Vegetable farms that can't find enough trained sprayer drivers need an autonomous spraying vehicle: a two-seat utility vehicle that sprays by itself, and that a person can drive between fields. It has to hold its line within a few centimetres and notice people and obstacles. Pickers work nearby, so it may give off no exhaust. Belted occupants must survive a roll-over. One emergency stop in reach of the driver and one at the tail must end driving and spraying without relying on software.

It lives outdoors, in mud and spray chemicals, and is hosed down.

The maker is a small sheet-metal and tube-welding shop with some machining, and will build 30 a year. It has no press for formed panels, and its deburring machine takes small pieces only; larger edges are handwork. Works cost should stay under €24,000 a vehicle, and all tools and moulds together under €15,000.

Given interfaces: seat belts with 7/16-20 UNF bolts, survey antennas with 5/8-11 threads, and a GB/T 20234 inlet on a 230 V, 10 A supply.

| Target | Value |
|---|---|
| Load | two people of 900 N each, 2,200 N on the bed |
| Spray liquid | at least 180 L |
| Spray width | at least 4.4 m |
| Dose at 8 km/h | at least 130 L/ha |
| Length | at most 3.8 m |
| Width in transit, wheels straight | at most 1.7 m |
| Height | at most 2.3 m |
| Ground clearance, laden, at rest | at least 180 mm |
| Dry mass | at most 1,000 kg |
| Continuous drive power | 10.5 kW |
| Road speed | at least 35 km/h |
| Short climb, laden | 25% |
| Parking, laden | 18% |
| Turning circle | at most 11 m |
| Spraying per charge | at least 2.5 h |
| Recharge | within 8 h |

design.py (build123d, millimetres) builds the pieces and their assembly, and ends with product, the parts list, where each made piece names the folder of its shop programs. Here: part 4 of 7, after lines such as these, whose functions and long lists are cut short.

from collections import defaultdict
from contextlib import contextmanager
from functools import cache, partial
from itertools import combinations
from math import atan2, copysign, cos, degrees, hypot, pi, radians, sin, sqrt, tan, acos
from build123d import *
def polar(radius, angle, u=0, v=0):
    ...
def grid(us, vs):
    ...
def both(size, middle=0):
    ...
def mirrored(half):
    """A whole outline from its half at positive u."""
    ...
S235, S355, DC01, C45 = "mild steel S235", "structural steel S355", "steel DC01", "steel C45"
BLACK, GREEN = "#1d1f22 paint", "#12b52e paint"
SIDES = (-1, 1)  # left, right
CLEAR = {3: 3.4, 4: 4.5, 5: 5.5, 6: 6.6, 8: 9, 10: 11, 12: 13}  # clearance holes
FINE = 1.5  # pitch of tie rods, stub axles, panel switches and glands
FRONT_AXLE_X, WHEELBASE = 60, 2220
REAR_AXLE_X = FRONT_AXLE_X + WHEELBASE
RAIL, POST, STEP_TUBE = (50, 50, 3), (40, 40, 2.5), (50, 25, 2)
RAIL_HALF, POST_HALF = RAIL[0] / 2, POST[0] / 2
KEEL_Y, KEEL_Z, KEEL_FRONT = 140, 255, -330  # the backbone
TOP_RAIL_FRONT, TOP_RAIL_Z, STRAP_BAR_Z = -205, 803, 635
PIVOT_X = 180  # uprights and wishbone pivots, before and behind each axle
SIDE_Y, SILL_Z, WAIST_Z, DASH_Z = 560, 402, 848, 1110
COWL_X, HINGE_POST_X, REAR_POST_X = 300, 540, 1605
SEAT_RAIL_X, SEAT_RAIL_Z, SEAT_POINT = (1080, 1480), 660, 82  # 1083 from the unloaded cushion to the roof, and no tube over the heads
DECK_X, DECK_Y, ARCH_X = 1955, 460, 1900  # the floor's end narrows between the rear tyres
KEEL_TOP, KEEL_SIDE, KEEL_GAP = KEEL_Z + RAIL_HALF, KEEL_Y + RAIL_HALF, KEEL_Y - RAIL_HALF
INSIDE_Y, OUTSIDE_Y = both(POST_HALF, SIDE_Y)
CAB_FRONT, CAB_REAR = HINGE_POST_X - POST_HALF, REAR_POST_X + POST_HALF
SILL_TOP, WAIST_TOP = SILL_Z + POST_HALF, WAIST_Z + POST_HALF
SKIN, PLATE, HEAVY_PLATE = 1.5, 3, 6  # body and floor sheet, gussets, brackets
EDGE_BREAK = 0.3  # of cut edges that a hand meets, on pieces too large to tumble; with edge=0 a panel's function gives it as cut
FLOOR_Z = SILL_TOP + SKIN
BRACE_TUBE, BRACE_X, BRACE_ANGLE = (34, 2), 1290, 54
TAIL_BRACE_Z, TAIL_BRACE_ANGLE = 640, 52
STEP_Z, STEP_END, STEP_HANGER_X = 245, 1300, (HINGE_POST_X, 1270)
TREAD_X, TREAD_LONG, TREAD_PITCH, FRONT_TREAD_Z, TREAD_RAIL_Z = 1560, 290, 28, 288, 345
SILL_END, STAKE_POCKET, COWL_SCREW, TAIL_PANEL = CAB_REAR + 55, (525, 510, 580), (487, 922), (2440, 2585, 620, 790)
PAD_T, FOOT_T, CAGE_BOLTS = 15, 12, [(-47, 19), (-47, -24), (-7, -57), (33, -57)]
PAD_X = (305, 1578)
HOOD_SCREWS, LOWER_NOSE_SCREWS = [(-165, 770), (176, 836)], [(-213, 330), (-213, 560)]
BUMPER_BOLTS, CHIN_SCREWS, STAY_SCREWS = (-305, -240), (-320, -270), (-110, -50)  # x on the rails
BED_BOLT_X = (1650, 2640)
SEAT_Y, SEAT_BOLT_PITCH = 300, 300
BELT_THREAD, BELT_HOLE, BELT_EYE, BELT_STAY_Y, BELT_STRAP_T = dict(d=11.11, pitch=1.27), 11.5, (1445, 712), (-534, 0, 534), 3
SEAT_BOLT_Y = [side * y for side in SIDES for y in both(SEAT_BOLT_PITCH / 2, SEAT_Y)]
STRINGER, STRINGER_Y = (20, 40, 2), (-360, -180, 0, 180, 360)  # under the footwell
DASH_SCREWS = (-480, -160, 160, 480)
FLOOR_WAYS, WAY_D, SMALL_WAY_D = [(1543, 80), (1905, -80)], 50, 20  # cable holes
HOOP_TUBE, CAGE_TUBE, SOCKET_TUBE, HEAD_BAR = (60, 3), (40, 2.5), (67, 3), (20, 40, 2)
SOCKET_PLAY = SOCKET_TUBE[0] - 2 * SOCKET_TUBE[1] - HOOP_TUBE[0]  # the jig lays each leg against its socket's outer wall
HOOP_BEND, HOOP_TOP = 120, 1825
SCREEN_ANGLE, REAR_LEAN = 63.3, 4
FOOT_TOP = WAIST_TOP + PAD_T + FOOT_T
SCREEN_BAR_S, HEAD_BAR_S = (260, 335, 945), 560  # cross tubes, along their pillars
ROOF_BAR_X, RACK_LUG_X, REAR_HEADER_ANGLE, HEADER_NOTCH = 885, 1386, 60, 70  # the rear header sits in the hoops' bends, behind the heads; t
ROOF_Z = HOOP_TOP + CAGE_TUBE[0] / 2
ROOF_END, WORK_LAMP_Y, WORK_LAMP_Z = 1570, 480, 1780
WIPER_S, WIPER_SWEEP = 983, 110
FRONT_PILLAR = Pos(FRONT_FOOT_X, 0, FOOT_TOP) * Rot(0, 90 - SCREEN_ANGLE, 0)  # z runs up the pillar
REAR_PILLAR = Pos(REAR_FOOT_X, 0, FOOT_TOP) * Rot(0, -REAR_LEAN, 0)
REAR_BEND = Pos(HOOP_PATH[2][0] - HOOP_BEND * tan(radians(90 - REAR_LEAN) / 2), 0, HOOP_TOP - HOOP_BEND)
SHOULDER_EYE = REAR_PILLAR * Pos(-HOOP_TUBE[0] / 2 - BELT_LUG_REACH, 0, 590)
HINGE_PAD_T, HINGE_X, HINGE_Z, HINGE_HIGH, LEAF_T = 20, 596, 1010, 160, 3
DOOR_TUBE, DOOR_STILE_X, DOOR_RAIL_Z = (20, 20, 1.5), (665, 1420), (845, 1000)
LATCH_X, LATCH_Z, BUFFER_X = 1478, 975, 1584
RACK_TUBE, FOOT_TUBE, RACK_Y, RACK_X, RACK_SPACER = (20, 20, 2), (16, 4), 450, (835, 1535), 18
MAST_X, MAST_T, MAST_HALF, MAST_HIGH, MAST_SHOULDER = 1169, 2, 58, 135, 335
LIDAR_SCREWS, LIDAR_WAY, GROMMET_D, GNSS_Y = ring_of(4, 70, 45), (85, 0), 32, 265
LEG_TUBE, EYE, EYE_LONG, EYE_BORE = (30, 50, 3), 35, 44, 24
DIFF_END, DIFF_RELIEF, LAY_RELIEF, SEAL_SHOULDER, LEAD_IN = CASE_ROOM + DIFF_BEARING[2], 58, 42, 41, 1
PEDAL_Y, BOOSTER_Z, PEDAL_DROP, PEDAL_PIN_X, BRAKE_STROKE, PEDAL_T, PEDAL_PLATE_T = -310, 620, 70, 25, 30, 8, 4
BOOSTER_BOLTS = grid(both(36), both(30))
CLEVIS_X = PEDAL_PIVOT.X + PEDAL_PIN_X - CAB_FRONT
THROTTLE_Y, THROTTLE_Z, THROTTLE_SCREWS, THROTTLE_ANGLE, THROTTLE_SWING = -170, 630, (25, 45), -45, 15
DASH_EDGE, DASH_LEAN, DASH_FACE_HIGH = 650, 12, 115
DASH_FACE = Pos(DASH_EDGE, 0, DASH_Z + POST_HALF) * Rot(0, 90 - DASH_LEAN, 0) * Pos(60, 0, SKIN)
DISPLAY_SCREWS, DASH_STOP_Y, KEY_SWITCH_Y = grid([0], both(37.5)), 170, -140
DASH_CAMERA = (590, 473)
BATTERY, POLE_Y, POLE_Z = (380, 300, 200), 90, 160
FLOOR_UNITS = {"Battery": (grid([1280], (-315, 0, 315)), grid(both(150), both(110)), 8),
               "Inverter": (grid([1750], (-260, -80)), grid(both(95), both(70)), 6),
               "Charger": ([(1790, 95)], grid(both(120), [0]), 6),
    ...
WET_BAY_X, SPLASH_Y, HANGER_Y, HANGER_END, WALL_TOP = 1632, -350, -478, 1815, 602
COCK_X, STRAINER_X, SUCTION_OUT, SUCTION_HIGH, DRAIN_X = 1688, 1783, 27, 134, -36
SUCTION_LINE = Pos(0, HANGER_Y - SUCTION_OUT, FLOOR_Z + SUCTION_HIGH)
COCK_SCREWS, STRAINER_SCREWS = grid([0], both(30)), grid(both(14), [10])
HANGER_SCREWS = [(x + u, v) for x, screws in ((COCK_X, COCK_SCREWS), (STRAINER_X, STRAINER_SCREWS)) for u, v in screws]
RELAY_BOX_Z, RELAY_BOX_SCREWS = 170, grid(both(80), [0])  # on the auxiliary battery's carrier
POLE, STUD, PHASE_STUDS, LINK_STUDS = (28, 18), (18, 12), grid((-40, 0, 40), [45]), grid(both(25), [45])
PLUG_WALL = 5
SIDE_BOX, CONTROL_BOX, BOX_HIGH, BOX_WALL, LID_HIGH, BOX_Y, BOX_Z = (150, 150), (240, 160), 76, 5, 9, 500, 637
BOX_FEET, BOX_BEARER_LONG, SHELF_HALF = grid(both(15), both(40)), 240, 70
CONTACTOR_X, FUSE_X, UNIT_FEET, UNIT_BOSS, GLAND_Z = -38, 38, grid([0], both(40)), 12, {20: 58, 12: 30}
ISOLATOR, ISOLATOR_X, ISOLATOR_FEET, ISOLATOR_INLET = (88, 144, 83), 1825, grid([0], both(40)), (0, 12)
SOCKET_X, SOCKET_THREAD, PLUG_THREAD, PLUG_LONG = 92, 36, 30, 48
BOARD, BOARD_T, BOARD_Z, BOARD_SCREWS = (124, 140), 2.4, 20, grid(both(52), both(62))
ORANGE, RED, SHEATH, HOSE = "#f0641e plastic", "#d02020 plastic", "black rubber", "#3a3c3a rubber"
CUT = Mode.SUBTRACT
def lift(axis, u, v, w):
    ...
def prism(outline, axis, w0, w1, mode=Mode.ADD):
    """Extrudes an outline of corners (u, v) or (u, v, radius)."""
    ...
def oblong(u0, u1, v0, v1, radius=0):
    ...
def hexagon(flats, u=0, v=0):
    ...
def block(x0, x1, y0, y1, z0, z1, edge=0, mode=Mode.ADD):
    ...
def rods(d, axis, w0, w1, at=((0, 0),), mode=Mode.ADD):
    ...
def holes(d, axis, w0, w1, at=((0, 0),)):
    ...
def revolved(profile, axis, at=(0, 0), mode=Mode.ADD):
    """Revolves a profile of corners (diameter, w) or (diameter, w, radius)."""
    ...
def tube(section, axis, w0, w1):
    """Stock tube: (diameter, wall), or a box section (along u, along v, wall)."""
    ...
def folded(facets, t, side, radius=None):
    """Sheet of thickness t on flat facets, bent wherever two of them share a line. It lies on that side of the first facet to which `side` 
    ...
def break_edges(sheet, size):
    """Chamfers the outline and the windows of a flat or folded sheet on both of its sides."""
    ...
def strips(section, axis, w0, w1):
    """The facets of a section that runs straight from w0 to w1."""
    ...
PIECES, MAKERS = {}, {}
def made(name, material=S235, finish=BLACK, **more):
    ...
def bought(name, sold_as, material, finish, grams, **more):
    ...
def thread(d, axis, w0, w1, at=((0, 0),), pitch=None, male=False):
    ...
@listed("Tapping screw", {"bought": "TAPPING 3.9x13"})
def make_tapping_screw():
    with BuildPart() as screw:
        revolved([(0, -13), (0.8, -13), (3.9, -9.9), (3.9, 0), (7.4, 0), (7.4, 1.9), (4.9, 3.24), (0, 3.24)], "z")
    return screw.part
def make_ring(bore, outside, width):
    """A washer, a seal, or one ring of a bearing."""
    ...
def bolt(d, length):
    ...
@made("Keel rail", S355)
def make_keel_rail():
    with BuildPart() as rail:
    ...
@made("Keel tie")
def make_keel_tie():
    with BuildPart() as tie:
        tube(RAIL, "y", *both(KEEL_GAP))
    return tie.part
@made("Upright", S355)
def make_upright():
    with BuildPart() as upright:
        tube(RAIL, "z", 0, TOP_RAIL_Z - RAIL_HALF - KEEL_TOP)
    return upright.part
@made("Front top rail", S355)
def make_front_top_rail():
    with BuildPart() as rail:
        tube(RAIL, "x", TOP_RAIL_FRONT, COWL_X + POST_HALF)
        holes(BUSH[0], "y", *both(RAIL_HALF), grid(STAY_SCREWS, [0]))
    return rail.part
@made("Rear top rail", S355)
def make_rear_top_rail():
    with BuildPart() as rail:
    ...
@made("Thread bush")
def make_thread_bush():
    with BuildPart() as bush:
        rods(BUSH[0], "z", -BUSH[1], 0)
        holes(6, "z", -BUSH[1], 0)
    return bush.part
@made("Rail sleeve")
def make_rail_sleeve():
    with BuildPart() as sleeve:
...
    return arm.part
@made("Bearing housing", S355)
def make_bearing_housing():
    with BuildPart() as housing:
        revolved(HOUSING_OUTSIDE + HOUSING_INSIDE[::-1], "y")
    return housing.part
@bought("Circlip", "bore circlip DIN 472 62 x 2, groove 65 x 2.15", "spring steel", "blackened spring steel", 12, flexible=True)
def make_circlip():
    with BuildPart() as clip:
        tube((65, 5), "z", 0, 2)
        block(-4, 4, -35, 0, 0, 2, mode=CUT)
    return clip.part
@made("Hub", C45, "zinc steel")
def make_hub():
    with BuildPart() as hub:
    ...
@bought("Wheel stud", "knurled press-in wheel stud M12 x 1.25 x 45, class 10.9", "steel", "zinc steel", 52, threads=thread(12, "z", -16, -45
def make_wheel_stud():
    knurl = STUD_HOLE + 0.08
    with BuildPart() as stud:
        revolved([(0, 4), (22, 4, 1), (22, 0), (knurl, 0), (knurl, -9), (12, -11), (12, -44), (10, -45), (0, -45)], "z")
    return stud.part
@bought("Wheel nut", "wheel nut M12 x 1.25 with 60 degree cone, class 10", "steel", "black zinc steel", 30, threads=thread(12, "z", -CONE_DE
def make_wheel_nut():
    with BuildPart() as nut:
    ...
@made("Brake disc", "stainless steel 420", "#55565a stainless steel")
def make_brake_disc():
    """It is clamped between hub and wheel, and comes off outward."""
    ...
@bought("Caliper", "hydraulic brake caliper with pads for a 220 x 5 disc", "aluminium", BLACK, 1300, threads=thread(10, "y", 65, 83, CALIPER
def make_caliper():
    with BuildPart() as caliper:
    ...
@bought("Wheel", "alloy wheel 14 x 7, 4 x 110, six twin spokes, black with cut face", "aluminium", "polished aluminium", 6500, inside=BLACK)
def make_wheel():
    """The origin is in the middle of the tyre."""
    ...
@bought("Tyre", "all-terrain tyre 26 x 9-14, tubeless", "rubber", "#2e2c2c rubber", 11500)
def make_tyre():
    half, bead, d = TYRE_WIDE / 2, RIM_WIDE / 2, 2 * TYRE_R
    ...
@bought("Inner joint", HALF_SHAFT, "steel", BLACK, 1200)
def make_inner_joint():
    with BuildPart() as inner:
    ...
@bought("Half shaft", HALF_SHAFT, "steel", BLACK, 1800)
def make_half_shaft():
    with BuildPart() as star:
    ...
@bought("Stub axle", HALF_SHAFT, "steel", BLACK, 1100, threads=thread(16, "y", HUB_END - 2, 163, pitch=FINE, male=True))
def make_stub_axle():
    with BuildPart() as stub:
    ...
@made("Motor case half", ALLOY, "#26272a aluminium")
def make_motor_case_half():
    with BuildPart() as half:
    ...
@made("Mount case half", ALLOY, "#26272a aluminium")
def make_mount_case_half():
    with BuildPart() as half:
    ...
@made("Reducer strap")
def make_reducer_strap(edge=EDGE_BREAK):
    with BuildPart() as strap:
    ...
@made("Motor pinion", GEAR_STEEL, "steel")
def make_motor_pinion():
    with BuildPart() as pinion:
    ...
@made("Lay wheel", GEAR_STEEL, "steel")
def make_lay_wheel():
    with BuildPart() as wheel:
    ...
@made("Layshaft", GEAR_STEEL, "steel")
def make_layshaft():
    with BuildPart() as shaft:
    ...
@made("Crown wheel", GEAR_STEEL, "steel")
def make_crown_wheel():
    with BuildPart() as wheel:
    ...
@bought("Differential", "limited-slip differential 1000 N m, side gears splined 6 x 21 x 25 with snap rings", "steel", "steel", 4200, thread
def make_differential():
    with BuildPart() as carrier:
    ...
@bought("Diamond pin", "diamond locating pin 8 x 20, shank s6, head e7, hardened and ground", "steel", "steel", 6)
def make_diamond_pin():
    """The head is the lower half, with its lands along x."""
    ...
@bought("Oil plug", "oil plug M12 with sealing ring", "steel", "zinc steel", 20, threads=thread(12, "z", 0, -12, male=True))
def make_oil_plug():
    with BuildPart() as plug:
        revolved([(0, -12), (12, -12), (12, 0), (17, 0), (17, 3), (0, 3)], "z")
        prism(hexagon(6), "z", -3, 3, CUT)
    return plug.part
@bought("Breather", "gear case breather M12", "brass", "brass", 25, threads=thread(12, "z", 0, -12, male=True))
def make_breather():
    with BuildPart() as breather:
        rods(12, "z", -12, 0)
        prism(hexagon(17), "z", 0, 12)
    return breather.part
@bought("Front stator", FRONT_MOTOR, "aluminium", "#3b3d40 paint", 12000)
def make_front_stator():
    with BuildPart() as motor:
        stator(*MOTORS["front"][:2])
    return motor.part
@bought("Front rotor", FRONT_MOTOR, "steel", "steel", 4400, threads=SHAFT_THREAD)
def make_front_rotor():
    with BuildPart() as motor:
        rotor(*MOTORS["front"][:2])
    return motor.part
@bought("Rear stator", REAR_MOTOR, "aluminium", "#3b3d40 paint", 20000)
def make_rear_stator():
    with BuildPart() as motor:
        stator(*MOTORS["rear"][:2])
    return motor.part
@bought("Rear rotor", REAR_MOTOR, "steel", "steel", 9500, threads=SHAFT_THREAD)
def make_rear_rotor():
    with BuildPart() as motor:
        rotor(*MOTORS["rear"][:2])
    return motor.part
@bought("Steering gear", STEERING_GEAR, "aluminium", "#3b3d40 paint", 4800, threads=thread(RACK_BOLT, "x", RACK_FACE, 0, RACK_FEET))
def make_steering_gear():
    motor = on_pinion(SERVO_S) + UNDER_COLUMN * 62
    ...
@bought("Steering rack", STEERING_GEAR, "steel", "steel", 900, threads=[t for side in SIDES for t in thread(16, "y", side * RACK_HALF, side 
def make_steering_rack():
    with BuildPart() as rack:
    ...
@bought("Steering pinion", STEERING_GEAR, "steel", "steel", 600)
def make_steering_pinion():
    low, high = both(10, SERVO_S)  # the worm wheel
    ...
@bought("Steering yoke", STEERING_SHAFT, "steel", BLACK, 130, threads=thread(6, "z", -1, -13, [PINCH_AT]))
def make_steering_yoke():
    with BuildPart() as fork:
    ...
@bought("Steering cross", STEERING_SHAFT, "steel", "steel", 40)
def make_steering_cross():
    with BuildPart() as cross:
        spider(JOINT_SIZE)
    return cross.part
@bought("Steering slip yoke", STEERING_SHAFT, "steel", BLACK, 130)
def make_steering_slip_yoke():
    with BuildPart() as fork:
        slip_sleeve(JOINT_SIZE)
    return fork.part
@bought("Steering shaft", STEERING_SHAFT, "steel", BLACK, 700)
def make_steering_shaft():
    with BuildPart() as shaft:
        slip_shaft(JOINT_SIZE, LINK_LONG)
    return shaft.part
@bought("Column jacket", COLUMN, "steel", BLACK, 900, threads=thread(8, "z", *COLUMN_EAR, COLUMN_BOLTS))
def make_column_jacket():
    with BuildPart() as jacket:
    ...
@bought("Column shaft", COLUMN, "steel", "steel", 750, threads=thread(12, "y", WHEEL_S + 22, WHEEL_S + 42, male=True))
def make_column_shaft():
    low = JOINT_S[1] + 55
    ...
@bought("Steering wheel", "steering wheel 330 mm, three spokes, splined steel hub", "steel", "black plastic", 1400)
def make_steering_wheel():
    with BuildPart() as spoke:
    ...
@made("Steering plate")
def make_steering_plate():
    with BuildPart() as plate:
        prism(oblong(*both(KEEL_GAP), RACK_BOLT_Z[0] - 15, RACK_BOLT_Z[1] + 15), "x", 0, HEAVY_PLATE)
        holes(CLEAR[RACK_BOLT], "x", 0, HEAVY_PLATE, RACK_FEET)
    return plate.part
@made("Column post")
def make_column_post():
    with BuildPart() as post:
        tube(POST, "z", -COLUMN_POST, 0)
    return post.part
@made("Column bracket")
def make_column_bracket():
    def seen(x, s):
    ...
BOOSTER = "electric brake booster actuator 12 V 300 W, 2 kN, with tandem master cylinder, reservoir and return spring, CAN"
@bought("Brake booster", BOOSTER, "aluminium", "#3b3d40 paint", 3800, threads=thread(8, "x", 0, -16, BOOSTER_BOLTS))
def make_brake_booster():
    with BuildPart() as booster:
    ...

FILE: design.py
@bought("Brake push rod", BOOSTER, "steel", "zinc steel", 300)
def make_brake_push_rod():
    with BuildPart() as rod:
        block(-60, -20, -15, 15, -15, 15)
        rods(12, "x", -20, CLEVIS_X - 28)
        block(CLEVIS_X - 32, CLEVIS_X + 10, -9, 9, -9, 9)
        block(CLEVIS_X - 25, CLEVIS_X + 10, -4.5, 4.5, -9, 9, mode=CUT)
        holes(8.1, "y", -9, 9, [(CLEVIS_X, 0)])
    return rod.part


@made("Pedal plate")
def make_pedal_plate():
    with BuildPart() as plate:
        prism(oblong(-70, 70, FLOOR_Z - BOOSTER_Z, PEDAL_DROP + 32, 5), "x", 0, PEDAL_PLATE_T)
        holes(34, "x", 0, PEDAL_PLATE_T)
        holes(CLEAR[8], "x", 0, PEDAL_PLATE_T, BOOSTER_BOLTS)
    return plate.part


PEDAL_SLOT, PEDAL_TIP = Vector(PEDAL_PIN_X, 0, -PEDAL_DROP), Vector(125, 0, -165)


@made("Brake pedal")
def make_brake_pedal():
    slot = PEDAL_SLOT - PEDAL_SLOT.normalized() * 2.5
    with BuildPart() as pedal:
        prism([(-14, -LEG_TUBE[1] / 2), (16, -LEG_TUBE[1] / 2), (42, -60, 20), (62, -115, 40), (PEDAL_TIP.X, PEDAL_TIP.Z + 14), (PEDAL_TIP.X, PEDAL_TIP.Z - 14), (32, -135, 60)], "y", *both(PEDAL_T / 2))
        with BuildSketch(Plane.XZ):
            with Locations((slot.X, slot.Z)):
                SlotCenterToCenter(7, 8.3, rotation=degrees(atan2(slot.Z, slot.X)))
        extrude(amount=PEDAL_T / 2, both=True, mode=CUT)
    return pedal.part


@made("Pedal pad")
def make_pedal_pad():
    with BuildPart() as pad:
        prism(oblong(-40, 40, -25, 25, 8), "x", 0, PEDAL_PLATE_T)
    return pad.part


THROTTLE = "electronic accelerator pedal 0 to 5 V with return spring"


def throttle_lever(angle, half, reach):
    """The two long edges of the lever, from the pivot outward."""
    return [[polar(half, angle + turn, *polar(r, angle, 25, 0)) for r in (0, reach)] for turn in (90, -90)]


@bought("Throttle case", THROTTLE, "PA6-GF30", "black plastic", 200, threads=thread(6, "x", 0, 12, grid([0], THROTTLE_SCREWS)))
def make_throttle_case():
    rest, pressed = throttle_lever(THROTTLE_ANGLE, 6.02, 70)[0], throttle_lever(THROTTLE_ANGLE - THROTTLE_SWING, 6.02, 70)[1]
    with BuildPart() as case:
        block(0, 55, -20, 20, -30, 56, 4)
        prism(rest + pressed[::-1], "y", -8.1, 8.1, CUT)
        holes(24.2, "y", -12.1, 12.1, [(25, 0)])
        holes(6, "x", 0, 12, grid([0], THROTTLE_SCREWS))
    return case.part


@bought("Throttle pedal", THROTTLE, "PA6-GF30", "black plastic", 100)
def make_throttle_pedal():
    upper, lower = throttle_lever(THROTTLE_ANGLE, 6, 180)
    with BuildPart() as pedal:
        prism(upper + lower[::-1], "y", -8, 8)
        rods(24, "y", -12, 12, [(25, 0)])
        block(148, 158, -22, 22, -165, -85, 4)
    return pedal.part


@made("Dash", DC01)
def make_dash(edge=EDGE_BREAK):
    top = DASH_Z + POST_HALF
    with BuildPart() as dash:
        folded(strips([(478, top), (DASH_EDGE, top), polar(DASH_FACE_HIGH, DASH_LEAN - 90, DASH_EDGE, top)], "y", *both(INSIDE_Y - 14)), SKIN, (0, 0, 1), 3)
        holes(CLEAR[6], "z", top, top + SKIN, [*grid([HINGE_POST_X], DASH_SCREWS), DASH_CAMERA])
        pierce(DASH_FACE, CLEAR[4], DISPLAY_SCREWS)  # VESA 75
        pierce(DASH_FACE, 22.3, grid([0], (0, DASH_STOP_Y, KEY_SWITCH_Y)))
        break_edges(dash, edge)
    return dash.part


@bought("Display", "7 inch touch display 12 V 6 W, CAN", "PC", "black plastic", 600, threads=thread(4, "z", 0, 12, DISPLAY_SCREWS))
def make_display():
    with BuildPart() as display:
        block(-52, 52, -92, 92, 0, 28, 6)
        block(-43, 43, -78, 78, 27, 28, mode=CUT)
        holes(4, "z", 0, 12, DISPLAY_SCREWS)
    return display.part


@bought("Dash camera", "ball camera 90 mm, 12 V 3 W, Ethernet", "aluminium", "black plastic", 400, threads=thread(6, "z", 0, 12))
def make_dash_camera():
    with BuildPart() as camera:
        revolved([(0, 0), (60, 0), (60, 10, 3), (36, 18), (36, 30), (0, 30)], "z")
        with Locations((0, 0, 68)):
            Sphere(45)
        holes(44, "x", -45, -36, [(0, 68)])
        holes(6, "z", 0, 12)
    return camera.part


STOP_BUTTON = "vehicle emergency stop switch, latching mushroom head, two NC contacts 12 V 10 A"


@bought("Stop button", STOP_BUTTON, "pa6", "red plastic", 28, threads=thread(22, "z", -13, -0.5, pitch=FINE, male=True))
def make_stop_button():
    with BuildPart() as button:
        revolved([(0, -20), (22, -20), (22, 0), (29.5, 0), (29.5, 11), (20, 11), (20, 20), (40, 20), (40, 39, 8), (0, 39)], "z")
    return button.part


@bought("Stop button nut", STOP_BUTTON, "pa6", "grey plastic", 4, threads=thread(22, "z", 0, 6, pitch=FINE))
def make_stop_button_nut():
    return make_ring(22, 29, 6)


@bought("Stop contacts", STOP_BUTTON, "pa6", "grey plastic", 28)
def make_stop_contacts():
    with BuildPart() as contacts:
        block(-19, 19, -15, 15, -47, -14, 2)
        holes(22, "z", -20, -14)
    return contacts.part


KEY_SWITCH = "sealed vehicle key switch for a 22 mm hole, off and on with detent, 12 V 10 A"


@bought("Key switch", KEY_SWITCH, "zinc", "black plastic", 60, threads=thread(22, "z", -13, -0.5, pitch=FINE, male=True))
def make_key_switch():
    with BuildPart() as switch:
        revolved([(0, -45), (21, -45), (21, -14), (22, -13), (22, 0), (30, 0), (30, 7, 2), (14.1, 7), (14.1, -1.95), (17.1, -1.95), (17.1, -10.05), (0, -10.05)], "z")
    return switch.part


@bought("Key barrel", KEY_SWITCH, "zinc", "chrome", 25)
def make_key_barrel():
    with BuildPart() as barrel:
        revolved([(0, -10), (17, -10), (17, -2), (14, -2), (14, 8), (0, 8)], "z")
        prism(mirrored([(4, 8), (4, 14), (12, 18, 4), (12, 38, 8)]), "y", -1.5, 1.5)
    return barrel.part


@bought("Key switch nut", KEY_SWITCH, "pa6", "grey plastic", 4, threads=thread(22, "z", 0, 6, pitch=FINE))
def make_key_switch_nut():
    return make_ring(22, 29, 6)


SEAT_BOLTS = grid(both((SEAT_RAIL_X[1] - SEAT_RAIL_X[0]) / 2), both(SEAT_BOLT_PITCH / 2))


@bought("Seat", "utility vehicle seat: steel pan, moulded foam, vinyl cover", "steel", "#202024 leather", 9500, threads=thread(8, "z", 0, 18, SEAT_BOLTS))
def make_seat():
    with BuildPart() as back:
        prism([(125, 60), (205, 60), (285, 535), (205, 535)], "y", -215, 215)
        fillet(back.edges(), 34)
    with BuildPart() as dish:
        prism([(-300, 150), (-20, SEAT_POINT, 300), (210, SEAT_POINT), (210, 260), (-300, 260)], "y", -185, 185)
        fillet([edge for edge in dish.edges().filter_by(Plane.XZ) if edge.center().Z < 150], 55)
    with BuildPart() as seat:
        block(-222, 222, -175, 175, 0, 60, 6)
        block(-250, 200, -225, 225, 52, 145, 38)
        add(dish.part, mode=CUT)
        add(back.part)
        holes(8, "z", 0, 18, SEAT_BOLTS)
    return seat.part


# ---------------------------------------------------------------- electrics and pump
def floor_unit(name, sold_as, material, finish, grams, *more_threads):
    _, screws, d = FLOOR_UNITS[name]
    return bought(name, sold_as, material, finish, grams, threads=[*thread(d, "z", 0, 2 * d, screws), *more_threads])


def floor_taps(name):
    _, screws, d = FLOOR_UNITS[name]
    holes(d, "z", 0, 2 * d, screws)


def finned(long, wide, high, pitch=16):
    block(*both(long / 2), *both(wide / 2), 0, high, 4)
    count = wide // pitch - 1
    with Locations((0, 0, high)), GridLocations(0, pitch, 1, count):
        Box(long, pitch - 5, 24, mode=CUT)


@floor_unit("Battery", "lithium iron phosphate battery box 25.6 V 150 Ah with 400 A fuse, protection, balancer, thermistors and touch-proof sockets", "steel", BLACK, 40000)
def make_battery():
    with BuildPart() as battery:
        block(*both(BATTERY[0] / 2), *both(BATTERY[1] / 2), 0, BATTERY[2], 6)
        rods(POLE[0], "x", BATTERY[0] / 2, BATTERY[0] / 2 + POLE[1], grid(both(POLE_Y), [POLE_Z]))
        floor_taps("Battery")
    return battery.part


@floor_unit("Inverter", "sealed inverter 60 to 96 V, 350 A peak, with precharge and touch-proof sockets, CAN", "aluminium", "#3b3d40 paint", 3800)
def make_inverter():
    with BuildPart() as inverter:
        finned(220, 165, 80)
        rods(STUD[0], "x", 110, 110 + STUD[1], PHASE_STUDS)
        rods(STUD[0], "x", -110, -110 - STUD[1], LINK_STUDS)
        floor_taps("Inverter")
    return inverter.part


def power_plug(d, deep):
    outside = d + 2 * PLUG_WALL
    revolved([(0, deep), (d - 0.05, deep), (d - 0.05, LEAD_IN), (d + 2 * LEAD_IN, 0), (outside, 0), (outside, deep + PLUG_WALL, 3), (0, deep + PLUG_WALL)], "z")


@bought("Battery plug", "touch-proof single-pole battery plug 350 A, keyed and latching", "PA6", ORANGE, 70)
def make_battery_plug():
    with BuildPart() as plug:
        power_plug(*POLE)
    return plug.part


@bought("Inverter plug", "touch-proof single-pole inverter plug 350 A peak, keyed and latching", "PA6", ORANGE, 45)
def make_inverter_plug():
    with BuildPart() as plug:
        power_plug(*STUD)
    return plug.part


@floor_unit("Charger", "isolated on-board charger 2 kW for 76.8 V, with input fuse", "aluminium", "#3b3d40 paint", 4000)
def make_charger():
    with BuildPart() as charger:
        finned(280, 150, 90)
        floor_taps("Charger")
    return charger.part


@floor_unit("Auxiliary battery", "sealed lead battery 12 V 20 Ah in a carrier", "ABS", "black plastic", 6300, *thread(6, "z", RELAY_BOX_Z, RELAY_BOX_Z - 12, RELAY_BOX_SCREWS))
def make_auxiliary_battery():
    with BuildPart() as battery:
        block(-92, 92, -40, 40, 0, RELAY_BOX_Z, 3)
        holes(6, "z", RELAY_BOX_Z - 12, RELAY_BOX_Z, RELAY_BOX_SCREWS)
        floor_taps("Auxiliary battery")
    return battery.part


@bought("Relay box", "sealed fuse and relay box 12 V: key relay 120 A, steering relay 40 A, pump relay 30 A, six blade fuses", "PBT-GF30", "black plastic", 450)
def make_relay_box():
    with BuildPart() as box:
        prism(oblong(-90, 90, -14, 14, 6), "z", 0, 4)
        block(-65, 65, -36, 36, 0, 48, 4)
        holes(CLEAR[6], "z", 0, 4, RELAY_BOX_SCREWS)
    return box.part


@floor_unit("Converter", "DC-DC converter 72 V to 13.8 V, 60 A, with enable input", "aluminium", "#3b3d40 paint", 1300)
def make_converter():
    with BuildPart() as converter:
        finned(90, 130, 60)
        floor_taps("Converter")
    return converter.part


@floor_unit("Computer", "sealed guidance computer 12 V 60 W with RTK receiver, radio and backup cell", "aluminium", BLACK, 3200)
def make_computer():
    with BuildPart() as computer:
        finned(230, 170, 80)
        floor_taps("Computer")
    return computer.part


@floor_unit("Inertial unit", "inertial measuring unit 12 V 1 W, CAN", "aluminium", "#d06a18 paint", 200)
def make_inertial_unit():
    with BuildPart() as unit:
        block(-25, 25, -32, 32, 0, 30, 3)
        floor_taps("Inertial unit")
    return unit.part


@floor_unit("Charge inlet", "charging inlet GB/T 20234 in a housing with flap", "PC", "black plastic", 600)
def make_charge_inlet():
    with BuildPart() as inlet:
        block(-50, 50, -30, 30, 0, 140, 6)
        rods(70, "y", -36, -30, [(0, 90)])
        floor_taps("Charge inlet")
    return inlet.part


PUMP_INLET = (SUCTION_LINE.position.Y - FLOOR_UNITS["Pump"][0][0][1], SUCTION_HIGH)


@floor_unit("Pump", "diaphragm pump 12 V 120 W, 17 L/min, 4.1 bar, FKM valves", "PP", "black plastic", 3000)
def make_pump():
    with BuildPart() as pump:
        block(-72, 72, -52, 52, 0, 22, 4)
        revolved([(0, -115), (84, -115, 10), (84, 35), (100, 35), (100, 110, 10), (0, 110)], "x", (0, 62))
        rods(22, "y", PUMP_INLET[0], 0, [(85, 62)])
        rods(26, "z", 48, SUCTION_HIGH + 14, [(85, PUMP_INLET[0])])
        rods(19, "x", 45, 85, [PUMP_INLET])
        rods(13, "z", 62, 135, [(85, 0)])
        holes(15, "y", PUMP_INLET[0], 7, [(85, 62)])
        holes(18, "z", 52, SUCTION_HIGH + 10, [(85, PUMP_INLET[0])])
        holes(13, "x", 45, 85, [PUMP_INLET])
        holes(9, "z", 62, 135, [(85, 0)])
        floor_taps("Pump")
    return pump.part


@made("Splash wall", DC01)
def make_splash_wall():
    with BuildPart() as wall:
        folded(strips([(WET_BAY_X, HANGER_Y + PLATE), (WET_BAY_X, SPLASH_Y), (DECK_X + 10, SPLASH_Y)], "z", FLOOR_Z, WALL_TOP), SKIN, (1, 0, 0), 3)
    return wall.part


@made("Cock hanger")
def make_cock_hanger():
    level = SUCTION_LINE.position.Z
    with BuildPart() as hanger:
        prism(oblong(WET_BAY_X, HANGER_END, -SUCTION_HIGH, WALL_TOP - level), "y", 0, PLATE)
        holes(CLEAR[6], "y", 0, PLATE, HANGER_SCREWS)
        holes(30, "y", 0, PLATE, [(COCK_X, 0)])
    return hanger.part


TANK_COCK = "three-way cock DN15 (pump, shut, drain) with FKM seals, detents and 19 mm barbs"


@bought("Cock case", TANK_COCK, "PP", "black plastic", 130, threads=thread(6, "y", SUCTION_OUT, SUCTION_OUT - 11, COCK_SCREWS))
def make_cock_case():
    with BuildPart() as case:
        rods(44, "y", -24, SUCTION_OUT)
        prism(oblong(-10, 10, -39, 39, 8), "y", SUCTION_OUT - 13, SUCTION_OUT)
        rods(19, "y", 0, 62)
        rods(19, "x", 0, 45)
        rods(24, "x", DRAIN_X - 13, 0)
        rods(19, "z", -45, 0, [(DRAIN_X, 0)])
        holes(14, "y", 0, 62)
        holes(14, "x", DRAIN_X - 9, 45)
        holes(13, "z", -45, 0, [(DRAIN_X, 0)])
        revolved([(0, 12.05), (32.1, 12.05), (32.1, -12.05), (10.1, -12.05), (10.1, -24), (0, -24)], "y", mode=CUT)
        holes(6, "y", SUCTION_OUT - 11, SUCTION_OUT, COCK_SCREWS)
    return case.part


@bought("Cock plug", TANK_COCK, "PP", "black plastic", 35)
def make_cock_plug():
    with BuildPart() as plug:
        revolved([(0, 12), (32, 12), (32, -12), (10, -12), (10, -26), (0, -26)], "y")
        prism([(-12, -12, 10), (50, -6, 5), (50, 6, 5), (-12, 12, 10)], "y", -35, -25)
        holes(15, "y", -8, 12)
        holes(14, "x", 0, 16)
    return plug.part


STRAINER = "line strainer 50 mesh with screw-off bowl, FKM seal and 19 mm barbs"
BOWL_THREAD = dict(d=42, axis="z", w0=-20, w1=-32, pitch=3)


@bought("Strainer", STRAINER, "PP", "black plastic", 120, threads=thread(6, "y", SUCTION_OUT, SUCTION_OUT - 11, STRAINER_SCREWS) + thread(male=True, **BOWL_THREAD))
def make_strainer():
    with BuildPart() as head:
        block(-24, 24, -24, SUCTION_OUT, -20, 20, 3)
        rods(BOWL_THREAD["d"], "z", -32, 0)
        rods(19, "x", -45, 45)
        for side in SIDES:
            holes(13, "x", 10 * side, 45 * side)
        holes(15, "z", -32, 8, grid(both(10), [0]))
        holes(6, "y", SUCTION_OUT - 11, SUCTION_OUT, STRAINER_SCREWS)
    return head.part


@bought("Strainer bowl", STRAINER, "PP", "#8a908c plastic", 80, threads=thread(**BOWL_THREAD))
def make_strainer_bowl():
    with BuildPart() as bowl:
        revolved([(0, -115), (44, -115, 8), (44, -38), (50, -36), (50, -20), (BOWL_THREAD["d"], -20), (BOWL_THREAD["d"], -32), (38, -32), (38, -111, 5), (0, -111)], "z")
    return bowl.part


FUSE_ENCLOSURE, CONTROL_ENCLOSURE = (f"glass-filled enclosure IP67, {long} x {wide} x {BOX_HIGH + LID_HIGH}, with gasketed lid, tapped to order" for long, wide in (SIDE_BOX, CONTROL_BOX))
UNIT_SCREWS = [(x, y) for x in (CONTACTOR_X, FUSE_X) for _, y in UNIT_FEET]
GLANDS = {size: grid((CONTACTOR_X, FUSE_X), [z]) for size, z in GLAND_Z.items()}
GLAND_WALL = (SIDE_BOX[1] / 2, SIDE_BOX[1] / 2 - BOX_WALL)
SOCKETS = grid(both(SOCKET_X), [0])


def lid_screws(size):
    return grid(both(size[0] / 2 - 8), both(size[1] / 2 - 8))


def enclosure(size, boss, screws):
    """Every screw hole is blind, so none leads into the sealed room."""
    prism(oblong(*both(size[0] / 2), *both(size[1] / 2), 8), "z", 0, BOX_HIGH)
    prism(oblong(*both(size[0] / 2 - BOX_WALL), *both(size[1] / 2 - BOX_WALL), 4), "z", BOX_WALL, BOX_HIGH, CUT)
    rods(13, "z", 0, BOX_HIGH, lid_screws(size))
    rods(14, "z", 0, 11, BOX_FEET)
    rods(9, "z", 0, boss, screws)
    holes(6, "z", 0, 9, BOX_FEET)
    holes(4, "z", boss - 9, boss, screws)
    holes(4, "z", BOX_HIGH - 12, BOX_HIGH, lid_screws(size))


def enclosure_threads(size, boss, screws):
    return thread(6, "z", 0, 9, BOX_FEET) + thread(4, "z", boss, boss - 9, screws) + thread(4, "z", BOX_HIGH, BOX_HIGH - 12, lid_screws(size))


def enclosure_lid(size):
    prism(oblong(*both(size[0] / 2), *both(size[1] / 2), 8), "z", 0, LID_HIGH)
    prism(oblong(*both(size[0] / 2 - 15), *both(size[1] / 2 - BOX_WALL), 4), "z", 0, LID_HIGH - 4, CUT)
    holes(CLEAR[4], "z", 0, LID_HIGH, lid_screws(size))


@bought("Side box", FUSE_ENCLOSURE, "PBT-GF30", "black plastic", 520,
        threads=enclosure_threads(SIDE_BOX, UNIT_BOSS, UNIT_SCREWS) + [t for size, spots in GLANDS.items() for t in thread(size, "y", *GLAND_WALL, spots, FINE)])
def make_side_box():
    with BuildPart() as box:
        enclosure(SIDE_BOX, UNIT_BOSS, UNIT_SCREWS)
        for size, spots in GLANDS.items():
            holes(size, "y", *GLAND_WALL, spots)
    return box.part


@bought("Box lid", FUSE_ENCLOSURE, "PBT-GF30", "black plastic", 180)
def make_box_lid():
    with BuildPart() as lid:
        enclosure_lid(SIDE_BOX)
    return lid.part


@bought("Control box", CONTROL_ENCLOSURE, "PBT-GF30", "black plastic", 730, threads=enclosure_threads(CONTROL_BOX, BOARD_Z, BOARD_SCREWS) + thread(SOCKET_THREAD, "z", 0, BOX_WALL, SOCKETS, FINE))
def make_control_box():
    with BuildPart() as box:
        enclosure(CONTROL_BOX, BOARD_Z, BOARD_SCREWS)
        holes(SOCKET_THREAD, "z", 0, BOX_WALL, SOCKETS)
    return box.part


@bought("Control lid", CONTROL_ENCLOSURE, "PBT-GF30", "black plastic", 280)
def make_control_lid():
    with BuildPart() as lid:
        enclosure_lid(CONTROL_BOX)
    return lid.part


def gland(size, flats, bore):
    revolved([(0, -8), (size, -8), (size, 0), (flats - 1, 0), (flats - 1, 22, 4), (0, 22)], "z")
    for z in (0, 8):
        prism(hexagon(flats), "z", z, z + 6)
    holes(bore, "z", -8, 22)


@bought("Power gland", "nylon cable gland M20 x 1.5, IP68, closed on 12 mm", "PA6", "black plastic", 9, threads=thread(20, "z", 0, -8, pitch=FINE, male=True))
def make_power_gland():
    with BuildPart() as grip:
        gland(20, 25, 12)
    return grip.part


@bought("Small gland", "nylon cable gland M12 x 1.5, IP68, closed on 6 mm", "PA6", "black plastic", 4, threads=thread(12, "z", 0, -8, pitch=FINE, male=True))
def make_small_gland():
    with BuildPart() as grip:
        gland(12, 15, 6)
    return grip.part


@bought("Loom socket", "sealed 23-pole bulkhead socket M36 x 1.5 with flying leads, keyed, 25 A power contacts, IP67", "PA6-GF30", "black plastic", 70,
        threads=thread(SOCKET_THREAD, "z", 0, 8, pitch=FINE, male=True) + thread(PLUG_THREAD, "z", -8, -20, pitch=FINE, male=True))
def make_loom_socket():
    with BuildPart() as socket:
        rods(SOCKET_THREAD, "z", 0, 8)
        prism(hexagon(42), "z", -6, 0)
        rods(PLUG_THREAD, "z", -20, -6)
    return socket.part


@bought("Loom plug", "sealed 23-pole loom plug with coupling ring, keyed, IP67", "PA6-GF30", "black plastic", 60, threads=thread(PLUG_THREAD, "z", -8, -20, pitch=FINE))
def make_loom_plug():
    with BuildPart() as plug:
        revolved([(0, -20), (PLUG_THREAD, -20), (PLUG_THREAD, -8), (42, -8, 1), (42, -28, 2), (34, -28), (34, -PLUG_LONG, 2), (0, -PLUG_LONG)], "z")
    return plug.part


ISOLATOR_SWITCH = "lockable battery isolator switch 100 V 400 A with detent, in a sealed housing with two glands"


@bought("Isolator", ISOLATOR_SWITCH, "PBT-GF30", "black plastic", 900, threads=thread(6, "z", 0, 10, ISOLATOR_FEET))
def make_isolator():
    long, deep, high = ISOLATOR
    face = -deep / 2
    with BuildPart() as case:
        block(*both(long / 2), face, -face, 0, high, 4)
        prism(oblong(-32, 32, *both(32, high / 2), 4), "y", face - 3, face)
        rods(8, "y", face - 5, face, grid(both(24), both(24, high / 2)))  # the face plate's screws
        prism(hexagon(25, *ISOLATOR_INLET), "z", high, high + 10)
        prism(hexagon(25, 0, GLAND_Z[20]), "y", -face, 20 - face)
        revolved([(0, face - 3), (12.1, face - 3), (12.1, face + 9.95), (30.1, face + 9.95), (30.1, face + 30.05), (0, face + 30.05)], "y", (0, high / 2), CUT)
        holes(6, "z", 0, 10, ISOLATOR_FEET)
    return case.part


@bought("Isolator knob", ISOLATOR_SWITCH, "PBT-GF30", "black plastic", 60)
def make_isolator_knob():
    with BuildPart() as knob:
        revolved([(0, 30), (30, 30), (30, 10), (12, 10), (12, -3.5), (40, -3.5), (40, -9, 2), (0, -9)], "y")
        block(-5, 5, -22, -6, -18, 18, 2)
    return knob.part


@made("Box bearer")
def make_box_bearer():
    with BuildPart() as bearer:
        tube(DOOR_TUBE, "x", 0, BOX_BEARER_LONG)
    return bearer.part


@made("Box shelf")
def make_box_shelf():
    with BuildPart() as shelf:
        prism(oblong(-58, 58, *both(SHELF_HALF), 5), "z", -PLATE, 0)
        holes(CLEAR[6], "z", -PLATE, 0, BOX_FEET)
    return shelf.part


@made("Isolator shelf")
def make_isolator_shelf():
    with BuildPart() as shelf:
        prism(oblong(-38, 38, *both(SHELF_HALF), 5), "z", -PLATE, 0)
        holes(CLEAR[6], "z", -PLATE, 0, ISOLATOR_FEET)
    return shelf.part


def lipped_ring(hole, panel):
    revolved([(hole - 6, -2), (hole + 4, -2), (hole + 4, 0), (hole, 0), (hole, panel), (hole + 4, panel), (hole + 4, panel + 2), (hole - 6, panel + 2)], "z")


@bought("Grommet", "rubber grommet for a 32 mm hole, 26 mm bore, 2 mm panel", "rubber", "black rubber", 5)
def make_grommet():
    with BuildPart() as grommet:
        lipped_ring(GROMMET_D, MAST_T)
    return grommet.part


@bought("Loom grommet", "rubber grommet for a 50 mm hole, 44 mm bore, 1.5 mm panel", "rubber", "black rubber", 7)
def make_loom_grommet():
    with BuildPart() as grommet:
        lipped_ring(WAY_D, SKIN)
    return grommet.part


@bought("Hood grommet", "rubber grommet for a 20 mm hole, 14 mm bore, 1.5 mm panel", "rubber", "black rubber", 2)
def make_hood_grommet():
    with BuildPart() as grommet:
        lipped_ring(SMALL_WAY_D, SKIN)
    return grommet.part


@bought("Contactor", "sealed main contactor 100 V 400 A, coil 12 V", "PBT-GF30", "black plastic", 430)
def make_contactor():
    with BuildPart() as contactor:
        block(-10, 10, -48, 48, 0, 9)
        rods(40, "z", 0, 39)
        rods(8, "z", 39, 53, grid([0], both(12)))
        holes(CLEAR[4], "z", 0, 9, UNIT_FEET)
    return contactor.part


@bought("Main fuse", "fuse holder with 150 V DC fuses: 355 A main, 40 A for charger and converter", "PBT-GF30", "grey plastic", 180)
def make_main_fuse():
    with BuildPart() as fuse:
        block(-10, 10, -48, 48, 0, 9)
        block(-15, 15, -33, 33, 0, 28, 2)
        block(-10, 10, -30, 30, 28, 38)
        rods(8, "z", 38, 53, grid([0], both(24)))
        holes(CLEAR[4], "z", 0, 9, UNIT_FEET)
    return fuse.part


@made("Controller board", "FR4", "green plastic")
def make_controller_board():
    with BuildPart() as board:
        prism(oblong(*both(BOARD[0] / 2), *both(BOARD[1] / 2)), "z", 0, BOARD_T)
        holes(4.3, "z", 0, BOARD_T, BOARD_SCREWS)
    return board.part


# ---------------------------------------------------------------- putting together
# The build functions below go through the order of assembly. They note each copy's place, body and joins, and each joint.
PLACES, BODIES = defaultdict(list), defaultdict(list)
ORDER, SEAMS, JOINTS, LOOPS, COUPLES, FOLLOWERS, SPRINGS, STOPS, DRIVES, WHEELS, CABLES = ([] for _ in range(11))
frames, benches = [Location()], [ORDER]
X, Y, Z = Vector(1, 0, 0), Vector(0, 1, 0), Vector(0, 0, 1)
HERE = Location()


@contextmanager
def within(place):
    """Places and directions inside the block are local to this place."""
    frames.append(frames[-1] * place)
    yield
    frames.pop()


def point(*at):
    return list((frames[-1] * Pos(*at)).position)


def heading(way):
    return list((frames[-1] * Pos(way)).position - frames[-1].position)


def facing(at, way):
    """A place whose +z points that way: a screw's head, a nut's top."""
    return Location(Plane(Vector(at), z_dir=way))


def seats(axis, w, at, way):
    return [facing(lift(axis, *p, w), lift(axis, 0, 0, way)) for p in at]


def move(way):
    """How a step comes in: from the end of one vector or of several in a row, or formed in place."""
    if isinstance(way, dict):
        return way
    return {"path": [heading(leg) for leg in way]} if isinstance(way, list) else {"from": heading(way.normalized()), "travel": round(way.length)}


def copy_of(piece, place, body):
    PLACES[piece].append(frames[-1] * place)
    BODIES[body].append(f"{piece}-{len(PLACES[piece])}")
    return BODIES[body][-1]


def put(piece, places, way, body="chassis", **joined):
    """One step: copies of a piece come in. A word such as weld=[pieces] joins each to the copies of those pieces that it touches."""
    copies = [copy_of(piece, place, body) for place in (places if isinstance(places, list) else [places])]
    benches[-1].append({"put": copies, **move(way)})
    SEAMS.extend((copy, others, how, body) for how, others in joined.items() for copy in copies)
    return copies[0]


def put_unit(way, *parts):
    """One step: the parts (piece, place, body) of a bought unit come in together."""
    copies = [copy_of(*part) for part in parts]
    benches[-1].append({"put": copies, **move(way)})
    return copies


@contextmanager
def aside(group, way):
    """The steps inside the block are built on a bench, then come in as one."""
    benches.append([])
    yield
    steps = benches.pop()
    benches[-1].extend([{"group": group, "steps": steps}, {"put": ["@" + group], **move(way)}])


def joint(name, kind, on, at, axis, travel=None, **more):
    """A joint that moves the body of the same name."""
    JOINTS.append({"name": name, "type": kind, "on": on, "moves": name, "at": point(*at), "axis": heading(axis), **({"range": travel} if travel else {}), **more})

def joins():
    @cache
    def box(copy):
        piece, _, number = copy.rpartition("-")
        bounds = (PLACES[piece][int(number) - 1] * MAKERS[piece]()).bounding_box(optimal=False)
        return list(zip(bounds.min, bounds.max))

    def touch(a, b):
        return all(p[0] < q[1] + 0.4 and q[0] < p[1] + 0.4 for p, q in zip(box(a), box(b)))

    found = {}
    for copy, others, how, body in SEAMS:
        for other in BODIES[body]:
            if other != copy and {other, other.rpartition("-")[0]} & set(others) and touch(copy, other):
                found.setdefault(frozenset((copy, other)), [copy, other, how])
    return list(found.values())


def handed(side):
    """Turns a right-hand place round for the left side."""
    return Rot(0, 0, 90 - 90 * side)


def flipped_for(side):
    """Turns a right-hand place upside down for the left side."""
    return Rot(90 - 90 * side, 0, 0)


def turned_over(hand):
    """Turns a flat piece of a corner over for the other hand."""
    return Rot(0, 90 - 90 * hand, 0)


AXLES = {"front": Pos(FRONT_AXLE_X, 0, 0), "rear": Pos(REAR_AXLE_X, 0, 0) * Rot(0, 0, 180)}


def weld_frame():
    """MIG welded in a jig, then powder coated as one."""
    stations = [axle + x for axle in (FRONT_AXLE_X, REAR_AXLE_X) for x in both(PIVOT_X)]
    bearers = (HINGE_POST_X, *SEAT_RAIL_X, REAR_POST_X, DECK_X)
    put("Keel rail", Pos(0, -KEEL_Y, KEEL_Z), Z * 100)
    put("Keel tie", [Pos(x, 0, KEEL_Z) for x in stations], Z * 100, weld=["Keel rail"])
    put("Keel rail", Pos(0, KEEL_Y, KEEL_Z), Z * 100)
    put("Upright", [Pos(x, y, KEEL_TOP) for x, y in grid(stations, both(KEEL_Y))], Z * 600, weld=["Keel rail"])
    put("Keel tie", [Pos(x, 0, STRAP_BAR_Z) for x in stations], Z * 250, weld=["Upright"])
    put("Floor stub", [Pos(x, y, KEEL_TOP) for x, y in grid(bearers, both(KEEL_Y)) if x != SEAT_RAIL_X[1]], Z * 600, weld=["Keel rail"])
    put("Cross bearer", [Pos(x, 0, SILL_Z) for x in bearers[:-1]], Z * 500, weld=["Floor stub"])
    put("Deck bearer", Pos(DECK_X, 0, SILL_Z), Z * 500, weld=["Floor stub"])
    for side in SIDES:
        with within(Pos(0, side * SIDE_Y, 0)):
            out = Y * (200 * side)
            put("Sill", Pos(CAB_FRONT, 0, SILL_Z), out, weld=["Cross bearer"])
            put("Hinge post", Pos(HINGE_POST_X, 0, SILL_TOP), out, weld=["Sill"])
            put("Rear post", Pos(REAR_POST_X, 0, SILL_TOP), out, weld=["Sill"])
            put("Outrigger", Pos(COWL_X, 0, WAIST_Z), out, weld=["Hinge post"])
            put("Gusset", Pos(CAB_FRONT, 14 * side, WAIST_Z - POST_HALF) * Rot(0, 180, 0), out, weld=["Hinge post", "Outrigger"])
            put("Gusset", Pos(REAR_POST_X - POST_HALF, 14 * side, SILL_TOP) * Rot(0, -90, 0), out, weld=["Rear post", "Sill"])
            put("Side brace", Pos(BRACE_X, 0, SILL_TOP) * Rot(0, -BRACE_ANGLE, 0), out, weld=["Rear post", "Sill"])
            put("Step hanger", [Pos(x, 0, STEP_Z) for x in STEP_HANGER_X], out, weld=["Sill"])
            put("Step", Pos(CAB_FRONT, 0, STEP_Z), out, weld=["Step hanger"])
            put("Floor stub", Pos(TREAD_X, 0, KEEL_TOP), out, weld=["Sill"])
            put("Tread rail", Pos(STEP_HANGER_X[1], 0, TREAD_RAIL_Z), out, weld=["Step hanger", "Floor stub"])
            put("Stake pocket", Pos(STAKE_POCKET[0], side * (POST_HALF + STRINGER[0] / 2), 0) * Rot(0, 0, 90), out, weld=["Hinge post"])
            put("Rear tread", Pos(TREAD_X, 0, KEEL_TOP), out, weld=["Floor stub"])
            put("Front tread", Pos(HINGE_POST_X + POST_HALF + 25, 0, FRONT_TREAD_Z) * Rot(0, 0, 180), out, weld=["Step hanger"])
            put("Tread bar", Pos(TREAD_X, 0, KEEL_TOP - PLATE - STEP_TUBE[1] / 2), out, weld=["Rear tread"])
            put("Tread post", Pos(HINGE_POST_X + 95, 0, STEP_Z), out, weld=["Front tread", "Step"])
            put("Hinge pad", Pos(HINGE_POST_X, side * (POST_HALF + HINGE_PAD_T / 2), HINGE_Z), out, weld=["Hinge post"])
    put("Floor stringer", [Pos(HINGE_POST_X, y, SILL_Z) for y in STRINGER_Y], Z * 500, weld=["Cross bearer"])
    put("Floor", Pos(0, 0, SILL_TOP), Z * 800, weld=["Cross bearer", "Deck bearer"])
    put("Seat leg", [Pos(x, y, FLOOR_Z) for x, y in grid(SEAT_RAIL_X, both(INSIDE_Y - 30))], Z * 800, weld=["Floor"])
    put("Seat rail", [Pos(x, 0, SEAT_RAIL_Z) for x in SEAT_RAIL_X], Z * 500, weld=["Seat leg"])
    put("Belt stay", [Pos(0, y, 0) for y in BELT_STAY_Y], Z * 500, weld=["Seat rail", f"Cross bearer-{bearers.index(REAR_POST_X) + 1}"])
    put("Front top rail", [Pos(0, y, TOP_RAIL_Z) for y in both(KEEL_Y)], Z * 400, weld=["Upright"])
    put("Rear top rail", [Pos(REAR_AXLE_X, y, TOP_RAIL_Z) for y in both(KEEL_Y)], Z * 400, weld=["Upright"])
    for side in SIDES:  # the welds of all sleeves and bushes are dressed flush
        put("Rail sleeve", seats("y", side * KEEL_Y, grid(BUMPER_BOLTS, [KEEL_Z]), side), Y * (60 * side), weld=["Keel rail"])
    put("Rail sleeve", seats("z", TOP_RAIL_Z, grid(BED_BOLT_X, both(KEEL_Y)), 1), Z * 60, weld=["Rear top rail"])
    put("Post sleeve", seats("z", SEAT_RAIL_Z, grid(SEAT_RAIL_X, SEAT_BOLT_Y), 1), Z * 60, weld=["Seat rail"])
    reach = REAR_AXLE_X + PIVOT_X + RAIL_HALF + (TOP_RAIL_Z - RAIL_HALF - TAIL_BRACE_Z) / tan(radians(TAIL_BRACE_ANGLE))
    put("Tail brace", [Pos(reach, y, TOP_RAIL_Z - RAIL_HALF) * Rot(0, 180 - TAIL_BRACE_ANGLE, 0) for y in both(KEEL_Y)], X * 300, weld=["Upright", "Rear top rail"])
    for side in SIDES:
        put("Tail panel", Pos(0, side * (KEEL_SIDE + SKIN / 2), 0), Y * (500 * side), weld=["Upright", "Rear top rail"])
    put("Cross bearer", [Pos(x, 0, WAIST_Z) for x in (COWL_X, REAR_POST_X)], Z * 400, weld=["Front top rail", "Rear top rail", "Outrigger", "Rear post"])
    put("Firewall", Pos(CAB_FRONT, 0, 0), Z * 800, weld=["Cross bearer", "Outrigger"])
    put("Dash beam", Pos(HINGE_POST_X, 0, DASH_Z), Z * 100, weld=["Hinge post"])
    put("Thread bush", seats("z", DASH_Z + POST_HALF, grid([HINGE_POST_X], DASH_SCREWS), 1), Z * 30, weld=["Dash beam"])
    put("Thread bush", seats("z", KEEL_Z - RAIL_HALF, grid(CHIN_SCREWS, both(KEEL_Y)), -1), Z * -30, weld=["Keel rail"])
    for side in SIDES:
        put("Thread bush", seats("y", side * KEEL_SIDE, grid(STAY_SCREWS, [TOP_RAIL_Z]), side), Y * (30 * side), weld=["Front top rail"])
    put("Cage pad", [Pos(x, side * SIDE_Y, WAIST_TOP + PAD_T / 2) * flipped_for(side) for x in PAD_X for side in SIDES], Z * 300, weld=["Cross bearer", "Outrigger", "Rear post"])
    for x, z in HOOD_SCREWS:
        put("Hood bearer", Pos(x, 0, z), Y * 1100, weld=["Front top rail"])
    put("Nose stub", [Pos(x, y, z) for x, z in LOWER_NOSE_SCREWS for y in both(KEEL_Y)], X * -200, weld=["Upright"])
    put("Nose bearer", [Pos(x, 0, z) for x, z in LOWER_NOSE_SCREWS], X * -200, weld=["Nose stub"])


def fit_cage():
    bar = CAGE_TUBE[0] / 2
    with aside("cage", [Z * 20, (X + Z * tan(radians(SCREEN_ANGLE))) * 55, Z * 900]):
        put("Cage hoop", Pos(0, -SIDE_Y, 0), Z * 100)
        put("Screen bar", [FRONT_PILLAR * Pos(0, 0, s) for s in SCREEN_BAR_S], Y * 100, weld=["Cage hoop"])
        put("Roof bar", Pos(ROOF_BAR_X, 0, HOOP_TOP) * Rot(0, 90, 0), Y * 1200, weld=["Cage hoop"])
        put("Rear header", REAR_BEND * Rot(0, REAR_HEADER_ANGLE, 0) * Pos(0, 0, HOOP_BEND) * Rot(0, 90, 0), Y * 1200, weld=["Cage hoop"])
        put("Cage hoop", Pos(0, SIDE_Y, 0), Y * 100)
        for piece, pillar in (("Front socket", FRONT_PILLAR), ("Rear socket", REAR_PILLAR)):
            with within(pillar):
                put(piece, [Pos(0, y, 0) for y in both(SIDE_Y - SOCKET_PLAY / 2)], Z * -120, weld=["Cage hoop", "Cage foot"])
        put("Cage foot", [Pos(x, side * SIDE_Y, FOOT_TOP - FOOT_T / 2) * flipped_for(side) for x in PAD_X for side in SIDES], Z * -50)
        with within(REAR_PILLAR):
            put("Headrest bar", Pos((HOOP_TUBE[0] + HEAD_BAR[0]) / 2, 0, HEAD_BAR_S), X * 150, weld=["Cage hoop"])
            put("Bar sleeve", seats("x", (HOOP_TUBE[0] + HEAD_BAR[0]) / 2, [(y, HEAD_BAR_S) for y, _ in HEAD_BAR_BOLTS], 1), X * 60, weld=["Headrest bar"])
            for side in SIDES:
                put("Latch keeper", Pos(-HOOP_TUBE[0] / 2, side * SIDE_Y, LATCH_Z - FOOT_TOP + 5) * flipped_for(side), Y * (80 * side), weld=["Cage hoop"])
        for side in SIDES:
            put("Belt lug", SHOULDER_EYE * Pos(0, side * SIDE_Y, 0), Y * (80 * side), weld=["Cage hoop"])
        put("Rack lug", [Pos(RACK_LUG_X, side * RACK_Y, ROOF_Z) * handed(side) for side in SIDES], Z * 60, weld=["Cage hoop"])
        put("Roof sleeve", seats("z", HOOP_TOP, grid([ROOF_BAR_X], both(RACK_Y)), 1), Z * 60, weld=["Roof bar"])
        put("Roof", Pos(0, 0, ROOF_Z), Z * 150, weld=["Roof bar", "Rack lug"])
        with within(FRONT_PILLAR):
            put("Screen frame", Pos(-bar, 0, 0), X * -600, weld=["Screen bar"])
    for side in SIDES:
        front, rear = ([Pos(x + u, side * (SIDE_Y + v), FOOT_TOP) for u, v in CAGE_BOLTS] for x in PAD_X)
        for places, onward in ((front, X * -1100), (rear[:2], Y * (300 * side)), (rear[2:], X * 1100)):
            put(bolt(12, 25), places, [Z * 27, onward])
    with within(FRONT_PILLAR * Pos(-bar, 0, 0)):
        put("Screen seal", Pos(-SKIN, 0, 0), X * -600, glue=["Screen frame", "Windscreen"])
        put("Windscreen", Pos(-SKIN - 2, 0, 0), X * -600)
        parts = put_unit([X * 150, Y * 900], ("Wiper motor", Pos(0, 0, WIPER_S), "chassis"), ("Wiper spindle", Pos(0, 0, WIPER_S), "wiper"))
        put(jam_nut(), facing((-SKIN, 0, WIPER_S), -X), X * -200)
        put("Wiper arm", Pos(0, 0, WIPER_S), X * -200, "wiper", clamp=["Wiper spindle"])
        joint("wiper", "hinge", "chassis", (0, 0, WIPER_S), -X, [0, WIPER_SWEEP])
        DRIVES.append({"joint": "wiper", "by": parts, "rated": 3, "peak": 12, "speed": 160})
    put("Work lamp", [Pos(ROOF_END + SKIN, y, WORK_LAMP_Z) for y in both(WORK_LAMP_Y)], X * 1200)
    put(bolt(8, 12), seats("x", ROOF_END, grid(both(WORK_LAMP_Y), [WORK_LAMP_Z]), -1), [X * -18, Z * -100, X * 1200])
    with within(REAR_PILLAR * Pos(HOOP_TUBE[0] / 2, 0, HEAD_BAR_S)):
        for side in SIDES:
            put("Headrest", Pos(0, side * SEAT_Y, 0), [X * -150, Y * (700 * side)])
        put(bolt(8, 30), seats("x", HEAD_BAR[0], HEAD_BAR_BOLTS, 1), X * 60)


def fit_belts():
    half = HEAVY_PLATE / 2
    for side in SIDES:
        out, line = Y * side, BELT_LINE * Pos(0, side * (BELT_STAY_Y[-1] + half), 0) * handed(side)
        put_unit([X * -80, out * 400], ("Belt reel", BELT_LINE * Pos(0, side * (SIDE_Y - half), BELT_RUN.length) * handed(side), "chassis"), ("Belt webbing", line, "chassis"),
                 ("Belt tongue", line * Pos(0, 0, 180), "chassis"), ("Belt end", line, "chassis"))
        put("Belt bolt", [facing(SHOULDER_EYE.position + out * (SIDE_Y + half), out), facing(line.position + out * BELT_STRAP_T, out)], out * 100)
        put("Belt nut", facing(line.position - out * HEAVY_PLATE, -out), [out * -20, X * -80, out * 400])
